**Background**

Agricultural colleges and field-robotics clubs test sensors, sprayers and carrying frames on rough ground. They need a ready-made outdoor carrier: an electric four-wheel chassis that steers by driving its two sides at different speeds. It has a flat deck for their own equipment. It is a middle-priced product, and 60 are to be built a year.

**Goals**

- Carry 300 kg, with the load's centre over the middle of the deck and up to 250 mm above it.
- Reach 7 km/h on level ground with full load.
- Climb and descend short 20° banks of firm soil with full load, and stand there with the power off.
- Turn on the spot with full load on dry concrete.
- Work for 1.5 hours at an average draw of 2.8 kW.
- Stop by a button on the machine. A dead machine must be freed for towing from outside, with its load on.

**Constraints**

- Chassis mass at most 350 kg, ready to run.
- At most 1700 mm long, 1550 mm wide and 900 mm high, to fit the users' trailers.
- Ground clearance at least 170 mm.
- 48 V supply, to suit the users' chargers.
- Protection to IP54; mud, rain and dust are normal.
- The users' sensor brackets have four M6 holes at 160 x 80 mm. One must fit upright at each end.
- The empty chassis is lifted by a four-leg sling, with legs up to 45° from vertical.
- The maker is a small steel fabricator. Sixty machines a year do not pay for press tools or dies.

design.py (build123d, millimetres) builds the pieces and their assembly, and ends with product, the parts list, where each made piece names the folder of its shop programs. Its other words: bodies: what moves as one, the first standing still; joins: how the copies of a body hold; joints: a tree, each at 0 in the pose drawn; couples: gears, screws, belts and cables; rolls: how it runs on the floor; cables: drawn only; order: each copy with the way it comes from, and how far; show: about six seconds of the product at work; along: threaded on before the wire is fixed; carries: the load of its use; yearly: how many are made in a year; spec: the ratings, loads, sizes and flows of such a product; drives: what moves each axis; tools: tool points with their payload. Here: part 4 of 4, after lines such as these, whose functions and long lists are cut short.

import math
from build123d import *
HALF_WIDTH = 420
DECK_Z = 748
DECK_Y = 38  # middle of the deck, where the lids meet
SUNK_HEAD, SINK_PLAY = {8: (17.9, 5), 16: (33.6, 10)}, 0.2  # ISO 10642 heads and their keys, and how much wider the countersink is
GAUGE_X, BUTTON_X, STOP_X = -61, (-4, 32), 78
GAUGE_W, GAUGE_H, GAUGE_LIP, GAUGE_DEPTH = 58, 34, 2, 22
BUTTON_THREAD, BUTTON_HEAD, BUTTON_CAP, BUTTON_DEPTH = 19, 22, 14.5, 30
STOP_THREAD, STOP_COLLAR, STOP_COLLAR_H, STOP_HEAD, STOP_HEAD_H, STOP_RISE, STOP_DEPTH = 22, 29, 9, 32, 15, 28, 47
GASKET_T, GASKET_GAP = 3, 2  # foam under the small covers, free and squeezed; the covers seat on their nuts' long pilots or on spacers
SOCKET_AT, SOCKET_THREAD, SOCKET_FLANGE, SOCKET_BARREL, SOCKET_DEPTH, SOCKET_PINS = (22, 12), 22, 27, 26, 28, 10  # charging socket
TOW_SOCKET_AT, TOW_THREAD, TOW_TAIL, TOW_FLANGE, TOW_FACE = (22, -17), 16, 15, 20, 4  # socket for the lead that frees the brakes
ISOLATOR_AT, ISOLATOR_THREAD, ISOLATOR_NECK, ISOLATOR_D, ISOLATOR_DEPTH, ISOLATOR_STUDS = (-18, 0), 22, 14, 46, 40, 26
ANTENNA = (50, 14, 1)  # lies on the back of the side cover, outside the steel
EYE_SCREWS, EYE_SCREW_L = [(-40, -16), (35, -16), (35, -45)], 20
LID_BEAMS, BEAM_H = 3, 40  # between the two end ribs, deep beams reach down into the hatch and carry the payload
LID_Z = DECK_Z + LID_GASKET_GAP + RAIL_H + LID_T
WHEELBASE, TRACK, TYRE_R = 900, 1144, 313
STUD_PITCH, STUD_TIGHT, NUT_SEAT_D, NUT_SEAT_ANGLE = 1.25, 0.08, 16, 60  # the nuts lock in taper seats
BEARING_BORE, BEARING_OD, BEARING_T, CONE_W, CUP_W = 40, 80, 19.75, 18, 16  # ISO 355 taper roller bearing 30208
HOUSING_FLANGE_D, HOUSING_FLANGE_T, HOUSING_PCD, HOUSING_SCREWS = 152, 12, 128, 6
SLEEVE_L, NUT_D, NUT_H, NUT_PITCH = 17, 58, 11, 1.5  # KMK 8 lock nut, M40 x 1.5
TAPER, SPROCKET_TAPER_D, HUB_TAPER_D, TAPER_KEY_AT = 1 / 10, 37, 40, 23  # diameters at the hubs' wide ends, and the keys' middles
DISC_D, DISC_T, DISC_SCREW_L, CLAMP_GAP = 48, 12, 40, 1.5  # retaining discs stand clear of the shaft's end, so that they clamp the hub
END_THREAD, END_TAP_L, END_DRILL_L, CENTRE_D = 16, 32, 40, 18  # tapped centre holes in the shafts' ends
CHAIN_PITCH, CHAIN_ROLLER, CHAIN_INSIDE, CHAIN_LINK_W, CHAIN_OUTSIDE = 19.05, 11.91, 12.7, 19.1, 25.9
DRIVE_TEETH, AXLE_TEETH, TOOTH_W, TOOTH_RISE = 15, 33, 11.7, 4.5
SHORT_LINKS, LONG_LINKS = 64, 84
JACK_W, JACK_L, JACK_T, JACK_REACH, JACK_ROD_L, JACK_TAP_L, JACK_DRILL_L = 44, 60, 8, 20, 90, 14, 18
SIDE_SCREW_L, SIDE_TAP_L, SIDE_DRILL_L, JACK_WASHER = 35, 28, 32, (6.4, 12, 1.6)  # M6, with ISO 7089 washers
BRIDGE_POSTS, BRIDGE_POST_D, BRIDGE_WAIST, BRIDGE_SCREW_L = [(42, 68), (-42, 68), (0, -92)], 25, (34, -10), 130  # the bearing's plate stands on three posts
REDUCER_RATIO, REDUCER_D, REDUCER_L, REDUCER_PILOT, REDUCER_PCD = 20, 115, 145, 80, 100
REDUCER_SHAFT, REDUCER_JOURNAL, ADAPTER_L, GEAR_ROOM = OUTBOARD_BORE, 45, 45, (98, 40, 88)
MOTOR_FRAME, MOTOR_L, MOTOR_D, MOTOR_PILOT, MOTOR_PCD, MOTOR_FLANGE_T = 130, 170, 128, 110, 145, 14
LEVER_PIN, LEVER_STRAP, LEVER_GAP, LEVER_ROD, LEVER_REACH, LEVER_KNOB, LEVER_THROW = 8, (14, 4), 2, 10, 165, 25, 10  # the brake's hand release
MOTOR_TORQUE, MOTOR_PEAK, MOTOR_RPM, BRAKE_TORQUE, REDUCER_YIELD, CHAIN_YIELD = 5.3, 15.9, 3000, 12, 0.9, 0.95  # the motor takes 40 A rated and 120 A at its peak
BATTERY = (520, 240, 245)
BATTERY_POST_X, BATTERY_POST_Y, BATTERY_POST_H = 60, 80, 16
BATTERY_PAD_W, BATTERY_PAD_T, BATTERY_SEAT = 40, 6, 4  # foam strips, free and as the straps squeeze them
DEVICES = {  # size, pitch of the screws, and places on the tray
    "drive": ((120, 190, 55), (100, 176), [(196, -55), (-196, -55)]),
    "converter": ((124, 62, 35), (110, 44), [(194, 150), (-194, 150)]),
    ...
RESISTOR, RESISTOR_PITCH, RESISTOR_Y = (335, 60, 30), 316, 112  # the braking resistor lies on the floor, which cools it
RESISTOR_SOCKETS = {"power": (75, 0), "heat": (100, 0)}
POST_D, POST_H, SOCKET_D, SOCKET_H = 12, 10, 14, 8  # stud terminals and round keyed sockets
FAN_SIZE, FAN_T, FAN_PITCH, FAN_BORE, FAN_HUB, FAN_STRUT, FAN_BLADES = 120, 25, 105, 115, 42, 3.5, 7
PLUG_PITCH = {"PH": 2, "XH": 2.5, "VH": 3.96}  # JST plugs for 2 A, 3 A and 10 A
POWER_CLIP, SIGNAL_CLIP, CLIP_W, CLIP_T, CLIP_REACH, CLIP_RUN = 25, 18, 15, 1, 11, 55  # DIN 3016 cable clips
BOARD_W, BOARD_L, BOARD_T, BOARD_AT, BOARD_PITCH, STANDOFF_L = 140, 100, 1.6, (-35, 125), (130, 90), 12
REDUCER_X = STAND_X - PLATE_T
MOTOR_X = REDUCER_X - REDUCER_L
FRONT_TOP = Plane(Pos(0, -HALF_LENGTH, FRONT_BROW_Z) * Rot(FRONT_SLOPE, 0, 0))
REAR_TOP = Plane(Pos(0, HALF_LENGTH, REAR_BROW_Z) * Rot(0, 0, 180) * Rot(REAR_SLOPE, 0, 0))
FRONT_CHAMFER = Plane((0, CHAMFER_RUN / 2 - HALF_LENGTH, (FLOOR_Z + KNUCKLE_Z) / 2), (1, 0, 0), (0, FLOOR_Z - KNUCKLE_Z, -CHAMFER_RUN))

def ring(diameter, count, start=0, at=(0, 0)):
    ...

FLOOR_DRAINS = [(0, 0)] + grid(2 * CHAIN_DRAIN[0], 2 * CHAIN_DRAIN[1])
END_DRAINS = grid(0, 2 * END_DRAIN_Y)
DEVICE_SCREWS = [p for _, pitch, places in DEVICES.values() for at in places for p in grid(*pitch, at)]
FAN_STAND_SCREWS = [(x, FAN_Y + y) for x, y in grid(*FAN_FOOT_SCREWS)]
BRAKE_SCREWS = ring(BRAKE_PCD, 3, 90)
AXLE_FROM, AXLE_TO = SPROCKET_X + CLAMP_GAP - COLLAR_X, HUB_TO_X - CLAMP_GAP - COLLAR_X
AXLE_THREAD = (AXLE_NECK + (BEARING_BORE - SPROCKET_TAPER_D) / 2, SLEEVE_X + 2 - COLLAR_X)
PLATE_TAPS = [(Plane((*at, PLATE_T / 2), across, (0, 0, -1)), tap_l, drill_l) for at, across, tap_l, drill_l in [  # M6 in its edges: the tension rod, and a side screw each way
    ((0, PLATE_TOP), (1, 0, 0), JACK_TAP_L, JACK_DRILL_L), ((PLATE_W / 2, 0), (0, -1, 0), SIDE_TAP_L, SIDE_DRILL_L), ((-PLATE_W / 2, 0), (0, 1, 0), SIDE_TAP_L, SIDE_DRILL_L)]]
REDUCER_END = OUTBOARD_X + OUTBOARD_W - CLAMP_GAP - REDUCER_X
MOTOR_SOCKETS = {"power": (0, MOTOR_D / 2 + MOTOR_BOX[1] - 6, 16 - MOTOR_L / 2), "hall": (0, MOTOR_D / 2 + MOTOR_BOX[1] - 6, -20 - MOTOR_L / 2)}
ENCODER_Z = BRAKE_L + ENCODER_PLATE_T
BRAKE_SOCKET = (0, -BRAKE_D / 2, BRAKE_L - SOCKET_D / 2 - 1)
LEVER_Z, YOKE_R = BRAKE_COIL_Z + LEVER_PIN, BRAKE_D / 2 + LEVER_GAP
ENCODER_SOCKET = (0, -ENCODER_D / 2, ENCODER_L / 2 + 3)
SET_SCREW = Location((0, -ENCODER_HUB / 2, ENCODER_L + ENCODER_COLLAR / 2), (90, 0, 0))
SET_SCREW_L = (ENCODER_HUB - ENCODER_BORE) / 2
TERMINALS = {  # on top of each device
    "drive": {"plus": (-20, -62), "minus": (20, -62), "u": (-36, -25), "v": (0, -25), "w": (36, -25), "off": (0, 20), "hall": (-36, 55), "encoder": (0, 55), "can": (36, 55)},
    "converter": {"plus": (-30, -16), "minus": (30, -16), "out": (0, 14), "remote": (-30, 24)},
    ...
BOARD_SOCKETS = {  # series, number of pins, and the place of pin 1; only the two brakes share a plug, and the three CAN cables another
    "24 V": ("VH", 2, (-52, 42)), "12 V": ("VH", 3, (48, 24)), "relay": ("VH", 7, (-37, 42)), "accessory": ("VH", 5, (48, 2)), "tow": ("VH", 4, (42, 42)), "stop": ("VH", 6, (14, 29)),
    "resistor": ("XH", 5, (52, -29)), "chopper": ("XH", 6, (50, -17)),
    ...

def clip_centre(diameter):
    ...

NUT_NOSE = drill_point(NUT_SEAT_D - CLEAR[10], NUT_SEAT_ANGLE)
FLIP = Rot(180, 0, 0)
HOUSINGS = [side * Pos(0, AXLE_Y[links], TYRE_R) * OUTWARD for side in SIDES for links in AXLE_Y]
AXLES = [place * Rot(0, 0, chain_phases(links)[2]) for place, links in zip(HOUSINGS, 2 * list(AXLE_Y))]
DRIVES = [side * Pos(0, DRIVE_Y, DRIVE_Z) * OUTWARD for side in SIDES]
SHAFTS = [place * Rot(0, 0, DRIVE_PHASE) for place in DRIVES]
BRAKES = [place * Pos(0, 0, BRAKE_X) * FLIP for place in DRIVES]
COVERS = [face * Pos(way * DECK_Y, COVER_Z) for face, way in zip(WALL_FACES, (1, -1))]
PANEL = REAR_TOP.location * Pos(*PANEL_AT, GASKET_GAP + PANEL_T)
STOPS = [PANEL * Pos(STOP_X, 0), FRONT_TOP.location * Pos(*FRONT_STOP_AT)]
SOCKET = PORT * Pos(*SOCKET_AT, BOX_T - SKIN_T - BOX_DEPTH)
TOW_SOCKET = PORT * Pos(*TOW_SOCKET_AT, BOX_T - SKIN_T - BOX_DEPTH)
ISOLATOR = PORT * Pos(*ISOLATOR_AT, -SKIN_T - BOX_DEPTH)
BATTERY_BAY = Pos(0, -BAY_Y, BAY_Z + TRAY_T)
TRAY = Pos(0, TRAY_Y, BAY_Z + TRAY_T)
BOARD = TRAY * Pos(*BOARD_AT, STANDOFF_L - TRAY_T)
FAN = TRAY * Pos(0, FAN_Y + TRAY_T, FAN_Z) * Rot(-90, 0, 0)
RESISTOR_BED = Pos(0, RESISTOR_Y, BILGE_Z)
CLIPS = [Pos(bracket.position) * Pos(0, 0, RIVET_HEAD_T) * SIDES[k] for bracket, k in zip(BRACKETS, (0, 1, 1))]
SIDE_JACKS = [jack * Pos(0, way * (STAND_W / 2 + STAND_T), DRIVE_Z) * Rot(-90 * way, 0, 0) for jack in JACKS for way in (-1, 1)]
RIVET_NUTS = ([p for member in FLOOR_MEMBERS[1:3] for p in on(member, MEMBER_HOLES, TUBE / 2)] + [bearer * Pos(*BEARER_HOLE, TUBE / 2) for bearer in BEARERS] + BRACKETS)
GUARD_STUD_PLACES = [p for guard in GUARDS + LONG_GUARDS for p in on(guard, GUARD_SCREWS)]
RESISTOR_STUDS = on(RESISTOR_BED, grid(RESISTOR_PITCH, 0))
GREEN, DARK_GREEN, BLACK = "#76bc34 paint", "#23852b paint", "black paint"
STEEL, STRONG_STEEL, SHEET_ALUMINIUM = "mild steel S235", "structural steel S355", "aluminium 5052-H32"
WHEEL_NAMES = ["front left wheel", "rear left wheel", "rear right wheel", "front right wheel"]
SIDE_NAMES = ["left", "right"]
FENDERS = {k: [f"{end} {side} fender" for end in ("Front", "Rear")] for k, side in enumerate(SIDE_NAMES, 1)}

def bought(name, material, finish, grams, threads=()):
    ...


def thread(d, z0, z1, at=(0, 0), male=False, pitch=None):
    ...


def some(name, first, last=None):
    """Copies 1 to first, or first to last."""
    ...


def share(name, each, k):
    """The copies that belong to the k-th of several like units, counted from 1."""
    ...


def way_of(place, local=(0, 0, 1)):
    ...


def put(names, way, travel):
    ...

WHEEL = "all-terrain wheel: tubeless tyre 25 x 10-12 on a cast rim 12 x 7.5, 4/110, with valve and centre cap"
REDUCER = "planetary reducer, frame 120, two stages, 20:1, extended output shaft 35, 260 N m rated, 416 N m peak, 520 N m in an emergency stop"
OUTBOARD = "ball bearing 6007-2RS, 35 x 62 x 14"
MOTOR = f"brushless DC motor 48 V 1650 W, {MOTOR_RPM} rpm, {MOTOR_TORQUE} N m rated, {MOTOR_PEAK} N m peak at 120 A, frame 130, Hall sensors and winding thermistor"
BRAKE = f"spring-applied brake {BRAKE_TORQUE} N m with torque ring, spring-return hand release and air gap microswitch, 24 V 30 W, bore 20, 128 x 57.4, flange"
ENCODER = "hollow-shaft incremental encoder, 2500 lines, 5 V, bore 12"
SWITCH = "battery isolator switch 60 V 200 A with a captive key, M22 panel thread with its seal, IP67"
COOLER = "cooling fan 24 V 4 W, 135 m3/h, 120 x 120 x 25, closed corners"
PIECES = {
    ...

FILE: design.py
    "Wheel nut": bought("closed wheel nut M10 x 1.25, 60 degree taper seat, 17 across flats", "bolt steel 23MnB4", "chrome", 21, [thread(10, -NUT_NOSE, 12, pitch=STUD_PITCH)]),
    "Tyre": bought(WHEEL, "rubber NR", "#383634 rubber", 11500),
    "Rim": bought(WHEEL, "aluminium A356", BLACK, 4800),
    "Tyre valve": bought(WHEEL, "rubber EPDM", "black rubber", 8),
    "Centre cap": bought(WHEEL, "ABS", "black plastic", 12),
    **{name: bought(f"sprocket 60-1, {AXLE_TEETH} teeth, hardened, lightened, finish bored to a 1:10 taper of {SPROCKET_TAPER_D} from the {end} side, keyway 10", "steel C45", "steel", 2720)
       for name, end in (("Axle sprocket", "tooth"), ("Far axle sprocket", "hub"))},
    "Drive sprocket": bought(f"double simplex sprocket 60-1, 2 x {DRIVE_TEETH} teeth, hardened, bore {REDUCER_SHAFT}, keyway 10", "steel C45", "steel", 1510),
    **{name: bought(f"ISO 606 heavy roller chain 60H, through-hardened pins, 48 kN, {links} links with a press-fit joining link", "steel", "grey steel", round(1.85 * links * CHAIN_PITCH))
       for name, links in (("Short chain", SHORT_LINKS), ("Long chain", LONG_LINKS))},
    "Outboard outer ring": bought(OUTBOARD, "bearing steel 100Cr6", "ground steel", 75),
    "Outboard inner ring": bought(OUTBOARD, "bearing steel 100Cr6", "ground steel", 80),
    "Support washer": bought("support washer DIN988 SS 35 x 45 x 2.5, hardened", "spring steel", "bright steel", 12),
    "Disc screw": bought(f"countersunk socket screw ISO 10642 M{END_THREAD} x {DISC_SCREW_L}, class 10.9", "bolt steel 23MnB4", "blackened steel", 76,
                         [thread(END_THREAD, (END_THREAD - SUNK_HEAD[END_THREAD][0]) / 2, -DISC_SCREW_L, male=True)]),
    "Reducer case": bought(REDUCER, "steel", "dark grey paint", 5200, [thread(10, 0, -18, p) for p in ring(REDUCER_PCD, 4, 45)] + [thread(8, -REDUCER_L, 20 - REDUCER_L, p) for p in ring(MOTOR_PCD, 4, 45)]),
    "Reducer output": bought(REDUCER, "alloy steel 42CrMo4", "ground steel", 2300, [thread(END_THREAD, REDUCER_END, REDUCER_END - END_TAP_L)]),
    "Reducer input": bought(REDUCER, "alloy steel 42CrMo4", "ground steel", 600),
    "Motor stator": bought(MOTOR, "aluminium 6063-T6", BLACK, 5400, [thread(6, -MOTOR_L, 15 - MOTOR_L, (x, -y)) for x, y in BRAKE_SCREWS]),
    "Motor rotor": bought(MOTOR, "steel C45", "ground steel", 2700),
    "Brake body": bought(BRAKE, STEEL, "zinc steel", 2574),
    "Brake armature": bought(BRAKE, STEEL, "grey steel", 626),
    "Brake disc": bought(BRAKE, "steel hub, aluminium disc with linings", "black linings", 255),
    "Brake lever": bought(BRAKE, STEEL, "zinc steel", 170),
    "Encoder case": bought(ENCODER, "aluminium 6061-T6", "aluminium", 110),
    "Encoder hub": bought(ENCODER, "stainless steel 303", "stainless steel", 60,
                          [{**thread(3, 0, 0), "from": list(SET_SCREW.position), "to": list((SET_SCREW * Pos(0, 0, -SET_SCREW_L)).position)}]),
    "Battery": bought("lithium iron phosphate battery 48 V 100 Ah in a steel case, with protection board (BMS) and thermistors, 250 A peak", "steel", "blue paint", 40000),
    "Motor drive": bought("brushless motor drive 48 V, 50 A, 120 A peak, CAN, safe torque off and thermistor input", "aluminium 6063-T6", "aluminium", 1400),
    "Payload converter": bought("DC-DC converter 48 V (36 to 75) to 12 V, 5 A, current limited, remote on/off", "aluminium 6063-T6", "aluminium", 350),
    "Control converter": bought("DC-DC converter 48 V (36 to 75) to 24 V, 5 A, current limited, remote on/off", "aluminium 6063-T6", "aluminium", 350),
    "Main fuse": bought("ANL fuse 150 A 80 V in its holder", "PBT-GF30 V0", "black plastic", 140),
    "Isolator": bought(SWITCH, "PBT-GF30 V0", "black plastic", 200, [thread(ISOLATOR_THREAD, 0, ISOLATOR_NECK, male=True, pitch=1.5)]),
    "Isolator nut": bought(SWITCH, "brass C360", "nickel", 10, [thread(ISOLATOR_THREAD, 0, -5, pitch=1.5)]),
    "Isolator key": bought(SWITCH, "PA6-GF30", "red plastic", 8),
    "Fan frame": bought(COOLER, "PBT-GF30 V0", "black plastic", 110),
    "Fan rotor": bought(COOLER, "PBT-GF30 V0", "dark grey plastic", 70),
    "Contactor": bought("DC contactor 200 A with switched precharge and mirror contact, coil 24 V 0.3 A", "PBT-GF30 V0", "black plastic", 430),
    "Minus busbar": bought("busbar, five studs, 250 A", "PBT-GF30 V0", "black plastic", 180),
    "Fuse box": bought("blade fuse box 80 V, three ways: 5 A, 5 A, 30 A", "PBT-GF30 V0", "grey plastic", 90),
    "Radio receiver": bought("radio receiver 2.4 GHz, 5 V, SBUS, two antenna sockets", "ABS", "black plastic", 40),
    "Safety relay": bought("emergency stop safety relay 24 V, two channels, monitored reset, 3 NO of 6 A and 1 NC", "PA6 V0", "yellow plastic", 220),
    "Brake chopper": bought("brake chopper for a 48 V bus, switches at 60 V, 60 A, with a fault contact that opens if its transistor stays on", "aluminium 6063-T6", "aluminium", 300),
    "Chopper fuse": bought("MIDI fuse 30 A 70 V, time-lag, in its holder", "PBT-GF30 V0", "black plastic", 40),
    "Braking resistor": bought("aluminium-housed braking resistor 1.2 ohm, 500 W, 3 kW for 20 s, with a thermal switch that opens at 110 C and a 10k thermistor", "aluminium 6063-T6", "aluminium", 1000),
    "Charge diode": bought("ideal diode module 100 V 40 A", "aluminium 6063-T6", "aluminium", 70),
    "Power clip": bought(f"rubber-lined cable clip DIN3016, {POWER_CLIP} x {CLIP_W}", "steel", "zinc steel", 17),
    "Signal clip": bought(f"rubber-lined cable clip DIN3016, {SIGNAL_CLIP} x {CLIP_W}", "steel", "zinc steel", 14),
    # Screws and tension rods go in with medium thread locker, which also seals the housing screws' holes; those of lids, port cover and side jacks go in dry.
    # Those of the side covers and the radio receiver bear on ABS: they have a nylon patch instead, and are tightened to 0.5 N m.
    "Eye screw": {"bought": f"ISO10642 M8x{EYE_SCREW_L}", "finish": "blackened steel"},
    **{name: {"bought": size, "finish": "stainless steel"} for name, size in {"Lid screw": "ISO4762 M8x35", "Cover screw": "ISO4762 M5x10", "Panel screw": "ISO7380 M5x8"}.items()},
    **{name: {"bought": size} for name, size in {
        "Housing screw": "ISO4762 M10x25", "Plate nut": "ISO7040 M10", "Reducer screw": "ISO4762 M10x25", "Post screw": f"ISO4762 M10x{BRIDGE_SCREW_L}", "Post nut": "ISO7040 M10",
        "Tension rod": f"ROD M6x{JACK_ROD_L}", "Tension nut": "ISO7040 M6", "Tension washer": "ISO7089 M6", "Side screw": f"ISO4762 M6x{SIDE_SCREW_L}",
        "Motor screw": "ISO4762 M8x30", "Brake screw": "ISO4762 M6x70", "Encoder screw": "ISO4762 M3x6", "Set screw": "ISO4026 M3x4",
        "Clip screw": "ISO4762 M6x16", "Tray screw": "ISO4762 M6x16", "Strap screw": "ISO4762 M6x20",
        "Device screw": "ISO4762 M4x10", "Fan screw": "ISO4762 M4x30", "Board screw": "ISO4762 M3x6", "Tray nut": "CLINCH M4", "Standoff": f"STANDOFF M3x{STANDOFF_L}"}.items()},
}
PIECES["Axle"]["threads"] = [thread(BEARING_BORE, *AXLE_THREAD, male=True, pitch=NUT_PITCH), thread(END_THREAD, AXLE_FROM, AXLE_FROM + END_TAP_L), thread(END_THREAD, AXLE_TO, AXLE_TO - END_TAP_L)]
PIECES["Motor plate"]["threads"] = [{**thread(6, 0, 0), "from": list(edge.origin), "to": list(edge.origin + edge.y_dir * tap_l)} for edge, tap_l, _ in PLATE_TAPS]
AXLE_SPROCKETS = [f"{name}-{k}" for k in (1, 2) for name in ("Axle sprocket", "Far axle sprocket")]

# Wheel k has housing k; its outer bearing, seal and retaining disc are copy k, the inner ones copy k + 4.
BODIES = {"hull": [], "fan": ["Fan rotor-1"]}
for k, name in enumerate(WHEEL_NAMES, 1):
    BODIES[name] = ([f"{piece}-{k}" for piece in ("Axle", "Seal sleeve", "Lock nut", "Wheel key", "Sprocket key", "Wheel hub", "Rim", "Tyre", "Tyre valve", "Centre cap")] + [AXLE_SPROCKETS[k - 1]]
                    + [f"{piece}-{n}" for piece in ("Bearing cone", "Retaining disc", "Disc screw") for n in (k, k + 4)] + share("Wheel stud", 4, k) + share("Wheel nut", 4, k))
for k, side in enumerate(SIDE_NAMES, 1):
    BODIES[f"{side} drive shaft"] = ([f"{piece}-{k}" for piece in ("Reducer output", "Drive sprocket", "Drive key", "Support washer", "Outboard inner ring")]
                                     + [f"Retaining disc-{k + 8}", f"Disc screw-{k + 8}"])
    BODIES[f"{side} brake release"] = [f"Brake lever-{k}"]
    BODIES[f"{side} rotor"] = [f"{piece}-{k}" for piece in ("Motor rotor", "Reducer input", "Motor key", "Brake key", "Brake disc", "Encoder hub", "Set screw")]


def hinge(name, place, x):
    return {"name": name, "type": "hinge", "on": "hull", "moves": name, "at": list((place * Pos(0, 0, x)).position), "axis": [1, 0, 0]}


JOINTS = ([hinge(name, place, TRACK / 2) for name, place in zip(WHEEL_NAMES, HOUSINGS)]
          + [hinge(f"{side} {part}", place, x) for side, place in zip(SIDE_NAMES, DRIVES) for part, x in (("drive shaft", REDUCER_X), ("rotor", MOTOR_X))]
          + [{**hinge(f"{side} brake release", place, LEVER_Z), "axis": way_of(place, (1, 0, 0)), "range": [0, LEVER_THROW], "holds_by": "hand"}
             for side, place in zip(SIDE_NAMES, BRAKES)]
          + [{**hinge("fan", FAN, 0), "axis": [0, 1, 0]}])

COUPLES = []
for k, side in enumerate(SIDE_NAMES, 1):
    COUPLES += [{"follows": f"{side} drive shaft", "drive": WHEEL_NAMES[2 * k - 2], "between": [f"Drive sprocket-{k}", f"Axle sprocket-{k}"], "belt": f"Short chain-{k}"},
                {"follows": WHEEL_NAMES[2 * k - 1], "drive": f"{side} drive shaft", "between": [f"Far axle sprocket-{k}", f"Drive sprocket-{k}"], "belt": f"Long chain-{k}"},
                {"follows": f"{side} rotor", "drive": f"{side} drive shaft", "ratio": REDUCER_RATIO, "between": [f"Reducer input-{k}", f"Reducer output-{k}"], "unit": True}]

# One motor turns both wheels of its side through 44:1: 200 N m a side, and 68 rpm, which is 8 km/h. That pulls the laden robot up 6 degrees of soil for good, and the empty one up 15.
# Steeper slopes and turns on the spot are short overloads, which each drive limits by its motor's thermistor. The peak is 600 N m a side:
# the laden robot needs 520 to spin on dry concrete (grip 0.8) and 520 to climb 25 degrees of soil, and the empty one 340 to climb 30.
# Each brake is set on the bench by its torque ring, to 11 N m at most and 10 at least, and the drives' braking current is limited to the same 11 N m,
# so that the uphill wheels stay down in a full stop on a bank. That holds at least 440 N m a side, and the laden robot on 20 degrees needs 359.
# With the friction of gears and chains it stops with at most 566 (244 at the reducer).
# Each side's drive is listed at the wheel of its short chain, and its ratings are for both wheels together
RATIO = REDUCER_RATIO * AXLE_TEETH / DRIVE_TEETH
GAIN = RATIO * REDUCER_YIELD * CHAIN_YIELD
DRIVE_LIST = [{"joint": WHEEL_NAMES[2 * k - 2], "by": [f"Motor stator-{k}", f"Motor rotor-{k}"], "rated": round(MOTOR_TORQUE * GAIN, -1), "peak": round(MOTOR_PEAK * GAIN, -1),
               "speed": MOTOR_RPM * 6 / RATIO, "brake": True} for k in (1, 2)]

# The hull is MAG welded in a jig and the lids are TIG welded. The skin, the doublers, the socket box and the lids' outer frames have tight seams,
# and those on the deck and under the lids are dressed flush. The hub seats are machined when all welding is done.
WELDS = [(f"Side wall-{k}", other) for k in (1, 2) for other in ["Floor-1", "Front wall-1", "Rear wall-1", "Deck frame-1", *some("Cross member", 7), f"Drive stand-{k}",
                                                                 *share("Axle doubler", 2, k), *share("Hub pillar", 4, k), *share("Cover nut", 4, k), *share("Eye nut", 6, k)]]
WELDS += [(wall, other) for wall in ("Front wall-1", "Rear wall-1") for other in ("Floor-1", "Deck frame-1")]
WELDS += [("Cross member-1", "Front wall-1"), ("Cross member-2", "Floor-1"), ("Cross member-3", "Floor-1"), ("Cross member-4", "Rear wall-1"), ("Socket box-1", "Rear wall-1")]
WELDS += [(member, "Deck frame-1") for member in some("Cross member", 5, 7)] + [(f"Clip bracket-{n}", f"Cross member-{k}") for n, k in enumerate((5, 5, 7), 1)]
WELDS += [(f"Tray bearer-{n}", other) for n, k in enumerate((1, 1, 4, 4), 1) for other in ("Floor-1", f"Cross member-{k}")]
FLOOR_STUDS = len(GUARD_STUD_PLACES + RESISTOR_STUDS)
WELDS += [("Floor-1", stud) for stud in some("Floor stud", FLOOR_STUDS)]
for k, member in enumerate((1, 4, 4, 1), 1):
    inner, outer = share("Hub pillar", 2, k)
    WELDS += [(inner, "Floor-1"), (outer, f"Cross member-{member}"), (inner, f"Axle doubler-{k}"), (outer, f"Axle doubler-{k}")]
for k in (1, 2):
    front, rear = (f"{name}-1" for name in FENDERS[k])
    bars = share("Lid rib", 2, k) + share("Lid beam", LID_BEAMS, k)
    WELDS += [(front, f"Side wall-{k}"), (rear, f"Side wall-{k}"), (front, rear)]
    WELDS += [(other, f"Drive stand-{k}") for other in ("Floor-1", f"Cross member-{k + 1}", f"Tension lug-{k}", *share("Stand rib", 2, k), *share("Plate stud", 4, k))]
    WELDS += [(f"Lamp pad-{k}", "Front wall-1"), (f"Tow base-{k}", "Front wall-1"), (f"Hitch pad-{k}", "Rear wall-1"), (f"Hitch eye-{k}", f"Hitch pad-{k}"), (f"Port spacer-{k}", "Port cover-1")]
    WELDS += [(ear, f"Tow base-{k}") for ear in share("Tow ear", 2, k)] + [(bar, f"Lid-{k}") for bar in share("Lid rail", 2, k) + bars]
    WELDS += [(bar, rail) for bar in bars for rail in share("Lid rail", 2, k)]
    WELDS += [(gusset, other) for gusset in share("Deck gusset", 4, k) + share("Tabbed gusset", 2, k) for other in ("Deck frame-1", f"Side wall-{k}")]
WELDS += [(tube, f"Lid rail-{k}") for k in range(1, 5) for tube in share("Lid spacer", 5, k)]
REAR_NUTS = some("Face nut", 9, 12), some("Slope nut", 11, 14) + some("Cover nut", 11, 16)  # in the face and in the slope
PORT_NUTS = some("Cover nut", 9, 10)
WELDS += ([(nut, "Front wall-1") for nut in some("Face nut", 8) + some("Slope nut", 10)] + [(nut, "Rear wall-1") for nuts in REAR_NUTS for nut in nuts]
          + [(nut, "Socket box-1") for nut in PORT_NUTS] + [(nut, "Deck frame-1") for nut in some("Deck nut", 16)])
RIVETED = list(zip(some("Rivet nut", len(RIVET_NUTS)), 2 * ["Cross member-2"] + 2 * ["Cross member-3"] + some("Tray bearer", 4) + some("Clip bracket", 3)))
TRAY_NUTS = len(DEVICE_SCREWS + FAN_STAND_SCREWS)
FAN_NUTS = some("Tray nut", TRAY_NUTS + 1, TRAY_NUTS + 4)
PRESSED = ([(nut, "Electronics tray-1") for nut in some("Tray nut", TRAY_NUTS) + some("Standoff", 4)] + [(nut, "Fan stand-1") for nut in FAN_NUTS]
           + [(f"{piece}-{n}", f"{seat}-{k}") for k in range(1, 5) for n in (k, k + 4) for piece, seat in (("Bearing cup", "Bearing housing"), ("Shaft seal", "Bearing housing"), ("Bearing cone", "Axle"))]
           + [(stud, f"Wheel hub-{k}") for k in range(1, 5) for stud in share("Wheel stud", 4, k)] + [(f"Outboard inner ring-{k}", f"Reducer output-{k}") for k in (1, 2)])
JOINS = ([[*pair, "weld"] for pair in WELDS] + [[*pair, "press"] for pair in PRESSED] + [[*pair, "crimp"] for pair in RIVETED]
         + [[f"{piece}-{k}", f"{seat}-{k}", "glue"] for k in (1, 2) for piece, seat in (("Antenna", "Side cover"), ("Outboard outer ring", "Bearing plate"))] + [["Port gasket-1", "Port cover-1", "glue"]]
         + [[gasket, "Deck frame-1", "glue"] for gasket in some("Lid gasket", 2)] + [[pad, "Battery tray-1", "glue"] for pad in some("Battery pad", 2)] + [["Battery gauge-1", "Control panel-1", "snap"]])

UP, DOWN, AHEAD, ASTERN = (0, 0, 1), (0, 0, -1), (0, -1, 0), (0, 1, 0)
OUT, IN = {1: (1, 0, 0), 2: (-1, 0, 0)}, {1: (-1, 0, 0), 2: (1, 0, 0)}
FRONT_UP, FRONT_DOWN, REAR_UP, REAR_DOWN = (way_of(top.location, (0, 0, z)) for top in (FRONT_TOP, REAR_TOP) for z in (1, -1))


def group(name, first, *steps):
    return {"group": name, "steps": [{"put": [first] if isinstance(first, str) else first}, *steps]}


def lowered(names, *moves):
    """Comes down through a hatch; the moves lead from its place to under the hatch."""
    return {"put": [names] if isinstance(names, str) else list(names), "path": [*map(list, moves), [0, 0, DECK_Z]]}


def bonded_seals(first, last):
    return some("Sealing washer", first, last) + some("Sealing lip", first, last)


def hull_steps():
    steps = []
    for k in (1, 2):
        ribs = share("Stand rib", 2, k)[::OUT[k][0]]
        steps += [group(f"stand {k}", f"Drive stand-{k}", put(share("Plate stud", 4, k), OUT[k], 50), put(ribs[0], AHEAD, 20), put(ribs[1], ASTERN, 20), put(f"Tension lug-{k}", UP, 30)),
                  group(f"side {k}", f"Side wall-{k}", put(share("Cover nut", 4, k) + share("Eye nut", 6, k), IN[k], 20), put(share("Axle doubler", 2, k), IN[k], 30),
                        put(share("Hub pillar", 4, k) + share("Tabbed gusset", 2, k), IN[k], 40), put(f"@stand {k}", IN[k], 30))]
    steps += [
        group("front", "Front wall-1", put(some("Face nut", 8), ASTERN, 20), put(some("Slope nut", 10), FRONT_DOWN, 20), put(some("Lamp pad", 2), AHEAD, 20),
              put(some("Tow base", 2), way_of(FRONT_CHAMFER.location), 20), put(some("Tow ear", 4), way_of(FRONT_CHAMFER.location), 20)),
        group("rear", "Rear wall-1", put(REAR_NUTS[0], AHEAD, 20), put(REAR_NUTS[1], REAR_DOWN, 20), put("Socket box-1", AHEAD, 20), put(PORT_NUTS, AHEAD, 20),
              put(some("Hitch pad", 2), ASTERN, 20), put(some("Hitch eye", 2), ASTERN, 20)),
        group("deck", "Deck frame-1", put(some("Deck nut", 16), DOWN, 20), put(some("Cross member", 5, 7), DOWN, 30), put(some("Deck gusset", 8), DOWN, 20), put(some("Clip bracket", 3), DOWN, 50)),
        {"put": ["Floor-1"]}, put(some("Floor stud", FLOOR_STUDS), UP, 20), put("@front", AHEAD, 100), put("@rear", ASTERN, 100), put(some("Cross member", 4), OUT[1], 2 * HALF_WIDTH),
        put(some("Tray bearer", 4), UP, 60), put("@side 1", OUT[1], 180), put("@side 2", OUT[2], 180), put("@deck", UP, 100),
        *[put(f"{name}-1", OUT[k], 30) for k in (1, 2) for name in FENDERS[k]],
        # The hub seats are machined here, and the hull is coated.
        *[lowered(names) for names in (some("Rivet nut", len(RIVET_NUTS)), ["Power clip-1", *some("Signal clip", 2)], some("Clip screw", 3))],
        put("Breather-1", UP, 20), lowered("Breather nut-1", [0, 0, -20], [-100, 0, 0]),
        lowered("Braking resistor-1", [0, 0, 60], [0, 40, 0]), lowered(some("Floor nut", FLOOR_STUDS - 1, FLOOR_STUDS))]
    for k in (1, 2):
        steps += [put([f"Lifting eye-{k}", f"Mirrored lifting eye-{k}"], OUT[k], 20), put(share("Eye screw", 6, k), OUT[k], 30)]
    return steps


def hub_steps(k):
    side = (k + 1) // 2
    out, inward, key_way = OUT[side], IN[side], way_of(AXLES[k - 1], (1, 0, 0))
    return [
        group(f"axle {k}", f"Axle-{k}", put(f"Bearing cone-{k}", inward, 200)),
        group(f"hub {k}", f"Bearing housing-{k}", put(f"Bearing cup-{k}", out, 40), put(f"Bearing cup-{k + 4}", inward, 40), put(f"@axle {k}", out, 200), put(f"Bearing cone-{k + 4}", inward, 110),
              put(f"Seal sleeve-{k}", inward, 90), put(f"Shaft seal-{k + 4}", inward, 90), put(f"Lock nut-{k}", inward, 80), put(f"Shaft seal-{k}", out, 90), put(f"O-ring-{k}", inward, 90),
              put([f"Sprocket key-{k}", f"Wheel key-{k}"], key_way, 90)),
        put(f"@hub {k}", out, 120), put(share("Housing screw", HOUSING_SCREWS, k), out, 50),
        *[lowered(name, [110 * v for v in inward], [0, math.copysign(150, -AXLES[k - 1].position.Y), 0]) for name in (AXLE_SPROCKETS[k - 1], f"Retaining disc-{k + 4}", f"Disc screw-{k + 4}")],
        group(f"flange {k}", f"Wheel hub-{k}", put(share("Wheel stud", 4, k), inward, 50)),
        put(f"@flange {k}", out, 80), put(f"Retaining disc-{k}", out, 30), put(f"Disc screw-{k}", out, 60)]

def drive_steps(k):
    out, inward, key_way = OUT[k], IN[k], way_of(DRIVES[k - 1], (1, 0, 0))
    steps = [
        group(f"motor {k}", [f"Motor stator-{k}", f"Motor rotor-{k}"], put([f"Motor key-{k}", f"Brake key-{k}"], key_way, 10)),
        group(f"drive {k}", [f"Reducer {part}-{k}" for part in ("case", "output", "input")], put(f"Motor plate-{k}", out, 120), put(share("Reducer screw", 4, k), out, 100),
              put(f"Drive key-{k}", way_of(SHAFTS[k - 1], (1, 0, 0)), 15), put(f"Drive sprocket-{k}", out, 90), put(f"Support washer-{k}", out, 30),
              put([f"Outboard inner ring-{k}", f"Outboard outer ring-{k}"], out, 30), put(f"Retaining disc-{k + 8}", out, 30), put(f"Disc screw-{k + 8}", out, 60),
              put(share("Bearing post", 3, k), out, 120), put(f"Bearing plate-{k}", out, 40), put(share("Post screw", 3, k), out, 140), put(share("Post nut", 3, k), inward, 40),
              put(f"@motor {k}", inward, 70), put(share("Motor screw", 4, k), inward, 40), put([f"Brake {part}-{k}" for part in ("body", "armature", "disc", "lever")], inward, 100),
              put(f"Encoder plate-{k}", inward, 40), put(share("Brake screw", 3, k), inward, 90), put([f"Encoder case-{k}", f"Encoder hub-{k}"], inward, 40), put(share("Encoder screw", 2, k), inward, 40),
              put(f"Set screw-{k}", UP, 90)),
        lowered(f"@drive {k}", [150 * v for v in inward], [0, -130 * out[0], 0]),
        lowered(f"Tension rod-{k}"), lowered(f"Tension washer-{k}"), lowered(f"Tension nut-{k}"),
        *[lowered(share(name, 4, k), [35 * v for v in inward], [0, 0, 120], [0, -170 * out[0], 0]) for name in ("Plate washer", "Plate nut")]]
    for n in (2 * k - 1, 2 * k):
        steps += [lowered(name, way_of(SIDE_JACKS[n - 1], (0, 0, 100))) for name in (f"Tension washer-{n + 2}", f"Side screw-{n}")]
    return steps + [{"put": [f"Short chain-{k}", f"Long chain-{k}"], "in_place": "threaded"}]  # each is closed by its joining link


def guard_steps(k):
    x = OUT[k][0]
    short, long = ((70, 17), (5, 59))[k - 1]  # how far each moves aft to come under its hatch
    return [lowered(f"Chain guard-{k}", [0, 0, 45], [0, -10 * x, 0], [-65 * x, 0, 0], [0, short, 0]), lowered(f"Long chain guard-{k}", [0, 0, 45], [-65 * x, 0, 0], [0, long, 0]),
            lowered(share("Floor nut", 2, k) + share("Floor nut", 2, k + 2))]


DEVICE_COPIES = [*some("Motor drive", 2), "Payload converter-1", "Control converter-1", "Main fuse-1", "Contactor-1", "Minus busbar-1", "Fuse box-1", "Radio receiver-1",
                 "Safety relay-1", "Brake chopper-1", "Chopper fuse-1", "Charge diode-1"]


def electric_steps():
    return [
        put("Charging socket-1", ASTERN, 80), lowered("Socket nut-1", [0, -200, 0]), put("Tow socket-1", ASTERN, 80), lowered("Tow socket nut-1", [0, -200, 0]),
        lowered(["Isolator-1", "Isolator key-1"], [0, -200, 0]), put("Isolator nut-1", ASTERN, 50),
        group("fan", "Fan stand-1", put(FAN_NUTS, AHEAD, 10), put(["Fan frame-1", "Fan rotor-1"], ASTERN, 60), put(some("Fan screw", 4), ASTERN, 40)),
        group("tray", "Electronics tray-1", put(some("Tray nut", TRAY_NUTS) + some("Standoff", 4), DOWN, 20), put(DEVICE_COPIES, UP, 40), put("@fan", UP, 80),
              put(some("Device screw", TRAY_NUTS), UP, 80), put("Controller board-1", UP, 40), put(some("Board screw", 4), UP, 20)),
        lowered("@tray"), lowered(some("Tray screw", 4)),
        group("cradle", "Battery tray-1", put(some("Battery pad", 2), UP, 50)),
        lowered("@cradle"), lowered("Battery-1"), lowered(some("Battery strap", 2)), lowered(some("Strap screw", 4)),
        group("panel", "Control panel-1", put(["Battery gauge-1", "Power button-1", "Push button-1"], REAR_UP, 40), put(some("Button nut", 2), REAR_DOWN, 40),
              put(["Stop body-1", "Stop head-1"], REAR_UP, 60), put("Stop nut-1", REAR_DOWN, 60), put("Stop contacts-1", REAR_DOWN, 60)),
        put("Panel gasket-1", REAR_UP, 20), put("@panel", REAR_UP, 70), put(some("Panel screw", 6), REAR_UP, 20),
        put(["Stop body-2", "Stop head-2"], FRONT_UP, 60),
        *[lowered(f"Stop {part}-2", way_of(FRONT_TOP.location, (0, 0, -40)), [0, 200, 0]) for part in ("nut", "contacts")]]


def closing_steps():
    steps = [group("port", "Port cover-1", put(some("Port spacer", 2), AHEAD, 20), put("Port gasket-1", AHEAD, 40)), put("@port", ASTERN, 50), put(some("Thumb screw", 2), ASTERN, 50),
             put("Blanking plug-1", AHEAD, 20), put(some("Blanking plug", 2, 6), FRONT_UP, 20),
             put("Blanking plug-7", ASTERN, 20), put(some("Blanking plug", 8, 9), REAR_UP, 20), put(some("Drain plug", len(FLOOR_DRAINS + END_DRAINS)), DOWN, 20)]
    for k in (1, 2):
        steps += [put(some("Blanking plug", 8 + 2 * k, 9 + 2 * k), OUT[k], 20), put(f"Side gasket-{k}", OUT[k], 20),
                  group(f"window {k}", f"Side cover-{k}", put(f"Antenna-{k}", IN[k], 20)), put(f"@window {k}", OUT[k], 30), put(share("Cover screw", 4, k), OUT[k], 20)]
    for k in range(1, 5):
        out = OUT[(k + 1) // 2]
        steps += [put([f"{part}-{k}" for part in ("Rim", "Tyre", "Tyre valve", "Centre cap")], out, 280), put(share("Wheel nut", 4, k), out, 140)]
    for k in (1, 2):
        steps += [*[group(f"rail {n}", f"Lid rail-{n}", put(share("Lid spacer", 5, n), DOWN, 30)) for n in (2 * k - 1, 2 * k)],
                  group(f"lid {k}", f"Lid-{k}", put(share("Lid rib", 2, k) + share("Lid beam", LID_BEAMS, k), DOWN, 30), put(f"@rail {2 * k - 1}", DOWN, 30), put(f"@rail {2 * k}", DOWN, 30)),
                  put(f"Lid gasket-{k}", UP, 60), put(f"@lid {k}", UP, 80), put(bonded_seals(8 * k - 7, 8 * k), UP, 20), put(share("Lid screw", 8, k), UP, 50)]
    return steps


ORDER = (hull_steps() + [s for k in range(1, 5) for s in hub_steps(k)] + drive_steps(1) + drive_steps(2) + guard_steps(1) + guard_steps(2) + electric_steps() + closing_steps())


def cable(d, colour, start, *rest):
    """From one terminal to another. Each is a place whose z points along the lead, and the length that runs straight; corners may stand between."""
    *via, end = rest
    corners = [start[0].position, (start[0] * Pos(0, 0, start[1])).position, *map(Vector, via), (end[0] * Pos(0, 0, end[1])).position, end[0].position]
    legs = [b - a for a, b in zip(corners, corners[1:])]
    ways = [leg.normalized() for leg in legs]
    through = [(corners[0], ways[0])]
    for k, corner in enumerate(corners[1:-1]):
        reach = min(legs[k].length * (0.45 if k else 0.9), legs[k + 1].length * (0.9 if k == len(legs) - 2 else 0.45), 60)
        through += [(corner - ways[k] * reach, ways[k]), (corner + ways[k + 1] * reach, ways[k + 1])]
    through.append((corners[-1], ways[-1]))
    return {"d": d, "finish": f"{colour} rubber", "through": [["hull", [round(v, 2) for v in point], [round(v, 4) for v in way]] for point, way in through]}


def post(kind, name, level, k=0):
    """A terminal on the tray; its lead rises to level above the tray."""
    (_, _, height), _, places = DEVICES[kind]
    return TRAY * Pos(*places[k]) * Pos(*TERMINALS[kind][name], height + POST_H), level - height - POST_H


def plug(name, level):
    series, pins, (x, y) = BOARD_SOCKETS[name]
    return BOARD * Pos(x + (pins - 1) * PLUG_PITCH[series] / 2, y, BOARD_T), level - STANDOFF_L


def battery_post(way, height=BATTERY_POST_H, rise=70):
    return BATTERY_BAY * Pos(way * BATTERY_POST_X, BATTERY_POST_Y, BATTERY_SEAT + BATTERY[2] + height), rise


def motor_plug(k, name, shift=(0, 0)):
    return DRIVES[k] * Pos(0, 0, MOTOR_X) * Pos(MOTOR_SOCKETS[name]) * Rot(-90, 0, 0) * Pos(*shift, SOCKET_H), 64 + 2 * shift[1]


def tail_plug(k, socket, z):
    return BRAKES[k] * Pos(0, 0, z) * Pos(socket) * Rot(90, 0, 0) * Pos(0, 0, SOCKET_H), 50


def resistor_plug(name, rise):
    return RESISTOR_BED * Pos(*RESISTOR_SOCKETS[name], RESISTOR[2] + SOCKET_H), rise


def clipped(k, seat):
    """Rearward through the power clip (0) or a signal clip; each has five seats."""
    diameter, seats = (SIGNAL_CLIP, ring(SIGNAL_CLIP - 6.5, 5, 45)) if k else (POWER_CLIP, ring(POWER_CLIP - 10, 5, 90))
    (x, z), (across, up) = clip_centre(diameter), seats[seat]
    return [(CLIPS[k] * Pos(x, 0, z)).position + Vector(across, y, up) for y in (-CLIP_RUN, CLIP_RUN)]


def behind(place, x, depth, straight=50):
    return place * Pos(x, 0, -depth) * FLIP, straight


# Rails
#   48 V power   battery (100 Ah, 250 A peak, own short-circuit cut-out) - 150 A fuse - isolator behind the port cover - contactor - both drives (50 A, 120 A peak each), back by the minus busbar; 25 and 16 mm2
#   48 V brake   drives' bus - 30 A time-lag fuse - chopper - resistor on the floor (50 A, 3 kW for 20 s), back by the busbar; 6 mm2. It holds the bus at 60 V when a full or cold battery refuses charge.
#                The fuse guards the wires. A chopper that stays on draws 43 A: its fault contact opens the contactor at once, and failing that the resistor's thermal switch does, after about 60 kJ
#   48 V charge  rear socket - blocking diode, which keeps the socket dead - 30 A fuse - isolator - battery, back by the busbar; 6 mm2
#   24 V, 5 A    5 A fuse - control converter - board, which makes 5 V and 3.3 V from it - safety relay - contactor coil (0.3 A) and both brakes (1.25 A each); 1 mm2 on 10 A plugs, then 0.34 mm2 to each coil
#   12 V, 5 A    5 A fuse - payload converter - board - gauge, and the board's accessory socket, whose lead leaves by one of the plugged ports; 1 mm2 on 10 A plugs
#   24 V tow     2.6 A from a recovery vehicle or a hand-held pack - a lead with a hold-to-run button - tow socket behind the port cover - 4 A fuse - both stop buttons - two changeover relays on the board - both brakes.
#                It needs nothing of the robot's own supply. The brakes close when the button is let go, the lead pulls out or a stop button is pressed; 0.5 mm2
# Loads and sensors
#   left and right motor    its drive's U, V and W by three 10 mm2 leads; Hall sensors with the thermistor, and the encoder, by a shielded cable each to that drive
#   left and right brake    a low-side switch on the board, by two cores; a 33 V clamp across the coil lets it close in 50 ms. Two more cores put its microswitch into the safety relay's reset loop
#   contactor coil          a low-side switch with such a clamp, by a two-core cable; its mirror contact by another to the safety relay's reset loop
#   fan                     the board's 24 V (0.16 A), by a two-core cable
#   stop buttons            two contacts of each by four cores to the safety relay, where the front button's are joined in series with the rear one's. That breaks the 24 V to contactor and brakes and each drive's safe-torque-off loop, and tells the processor.
#                           The third contacts lie in the tow rail, in series too: their cores share those cables, and branch off at the relay to the board's stop socket
#   safety relay            seven cores to the board. Its own supply runs through the resistor's thermal switch, the chopper's fault contact and a tow relay's contact, so each acts like the stop button
#   reset button            two cores to the safety relay, which closes again only when it is pressed, the contactor has opened and both brakes have closed
#   resistor and chopper    four cores and two to the board. The processor reads both contacts, and the thermistor, by which it slows a descent before the switch opens. It also stops the robot if the bus passes 62 V
#   power button            latches; two cores to the control converter's remote input, and two more from there to the payload converter's. Off, both rails are dead
#   charger's pilot         two cores to the board: the charger's plug bridges them, which holds contactor and brake coils off
#   gauge and receiver      the board's serial ports; each antenna has a coaxial lead to the receiver
#   drives and battery      a CAN cable each to the board; the accessory socket is on the same bus
# The hull is closed. The fan draws air over the drives and blows it at the motors; their heat leaves through the steel skin, and drives and battery cut the power back when they are hot.
CABLES = [
    cable(10, "red", battery_post(1), *clipped(0, 3), post("fuse", "in", 240)),
    cable(10, "black", battery_post(-1), *clipped(0, 0), post("busbar", 2, 260)),
    *[cable(10, "red", behind(ISOLATOR * Pos(0, way * ISOLATOR_STUDS / 2), 0, ISOLATOR_DEPTH + POST_H, 40), post(*end)) for way, end in ((1, ("fuse", "out", 160)), (-1, ("contactor", "in", 135)))],
    *[cable(8, "red", post("contactor", "out", level), post("drive", "plus", level, k)) for k, level in enumerate((165, 170))],
    *[cable(8, "black", post("busbar", stud, level), post("drive", "minus", level, k)) for k, (stud, level) in enumerate([(4, 110), (0, 115)])],
    cable(5, "red", post("contactor", "out", 100), post("chopper fuse", "in", 100)),
    cable(5, "red", post("chopper fuse", "out", 70), post("chopper", "plus", 70)),
    cable(5, "black", post("busbar", 4, 80), post("chopper", "minus", 80)),
    cable(8, "white", resistor_plug("power", 105), post("chopper", "resistor", 100)),
    cable(4, "yellow", resistor_plug("heat", 100), plug("resistor", 60)),
    cable(3, "yellow", post("chopper", "fault", 75), plug("chopper", 75)),
    cable(4, "blue", behind(TOW_SOCKET, 0, TOW_TAIL), plug("tow", 40)),
    cable(3, "blue", post("relay", "stop", 105), (TRAY * Pos(75, 172, 105)).position, plug("stop", 100)),
    cable(5, "red", post("contactor", "in", 95), post("fusebox", "in", 95)),
    *[cable(3, "red", post("fusebox", 1 - k, 90), post("converter", "plus", 90, k)) for k in (0, 1)],
    *[cable(3, "black", post("busbar", 3 - 2 * k, 80), post("converter", "minus", 80, k)) for k in (0, 1)],
    cable(5, "red", behind(SOCKET, SOCKET_PINS / 2, SOCKET_DEPTH), post("diode", "in", 145)),
    cable(5, "red", post("diode", "out", 70), post("fusebox", 2, 70)),
    cable(5, "black", behind(SOCKET, -SOCKET_PINS / 2, SOCKET_DEPTH), post("busbar", 3, 160)),
    cable(3, "grey", behind(SOCKET * Pos(0, -SOCKET_PINS / 2), 0, SOCKET_DEPTH, 30), plug("charger", 100)),
    *[cable(5, "grey", post("converter", "out", level, k), plug(rail, level)) for k, (rail, level) in enumerate([("12 V", 125), ("24 V", 115)])],
    cable(3, "blue", post("converter", "remote", 65, 1), post("converter", "remote", 65, 0)),
    cable(4, "grey", post("contactor", "coil", 105), plug("contactor", 105)),
    cable(3, "yellow", post("contactor", "mirror", 125), post("relay", "mirror", 125)),
    cable(8, "yellow", post("relay", "board", 125), plug("relay", 125)),
    *[cable(d, colour, behind(PANEL, x, depth, 35), *clipped(2, seat)[::-1], end) for d, colour, x, depth, seat, end in [
        (6, "yellow", STOP_X, STOP_DEPTH, 1, post("relay", "stop", 200)), (4, "blue", BUTTON_X[0], BUTTON_DEPTH, 3, post("converter", "remote", 190, 1)),
        (4, "grey", BUTTON_X[1], BUTTON_DEPTH, 2, post("relay", "reset", 180)), (4, "grey", GAUGE_X, GAUGE_DEPTH, 0, plug("gauge", 285))]],
    cable(3, "grey", (FAN * Pos(-FAN_SIZE / 2, 0, FAN_T / 2) * Rot(0, -90, 0), 70), plug("fan", 70)),
    cable(4, "grey", post("receiver", "out", 65), plug("receiver", 65)),
    cable(6, "yellow", behind(STOPS[1], 0, STOP_DEPTH, 35), (-352, -480, 697), (-352, -60, 697), (-166, -20, 679), *clipped(1, 2), post("relay", "stop", 215)),  # beside the front hatch
    cable(5, "purple", battery_post(0, SOCKET_H, 130), *clipped(1, 0), plug("battery", 200)),
]
for k, side in enumerate(SIDE_NAMES):  # the left motor lies ahead of the clips, and its leads pass through them
    CABLES += [cable(7, "orange", motor_plug(k, "power", shift), *([] if k else clipped(0, seat)), post("drive", phase, level, k))
               for phase, shift, seat, level in zip("uvw", ring(SOCKET_D, 3), (1, 4, 2), (190, 220, 190))]
    CABLES += [cable(5, "grey", motor_plug(k, "hall"), *([] if k else clipped(1, 3)), post("drive", "hall", 220, k)),
               cable(6, "green", tail_plug(k, ENCODER_SOCKET, ENCODER_Z), *([] if k else clipped(1, 4)), post("drive", "encoder", 235, k)),
               cable(5, "grey", tail_plug(k, BRAKE_SOCKET, 0), *([] if k else clipped(1, 1)), plug(f"{side} brake", 200)),
               cable(5, "purple", post("drive", "can", 115, k), plug(f"{side} drive", 115)),
               cable(3, "yellow", post("relay", side, 120), post("drive", "off", 120, k)),
               cable(3, "black", behind(COVERS[k], 0, ANTENNA[2] - GASKET_GAP), post("receiver", side, 340))]

PAYLOAD_KG = 300

product = {
    "name": "Four-wheel differential drive chassis",
    "yearly": 60,
    "pieces": PIECES,
    "bodies": BODIES,
    "joins": JOINS,
    "joints": JOINTS,
    "couples": COUPLES,
    "drives": DRIVE_LIST,
    "rolls": {"along": [0, -1, 0], "wheels": [[name, f"Tyre-{k}"] for k, name in enumerate(WHEEL_NAMES, 1)]},
    "tools": [{"on": "Deck frame-1", "at": [0, DECK_Y, LID_Z], "payload_kg": PAYLOAD_KG}],
    "carries": [{"on": some("Lid", 2), "newtons": round(9.81 * PAYLOAD_KG)}],
    "cables": CABLES,
    "order": ORDER,
    "show": [{"move": {"roll": 1500}, "seconds": 3}, {"move": {"roll": 0}, "seconds": 3}],
    "spec": {"size": [1400, 1530, None], "grams": 350000, "volts": 48, "watts": 2800, "ip": 54, "run_hours": 1.5},
}
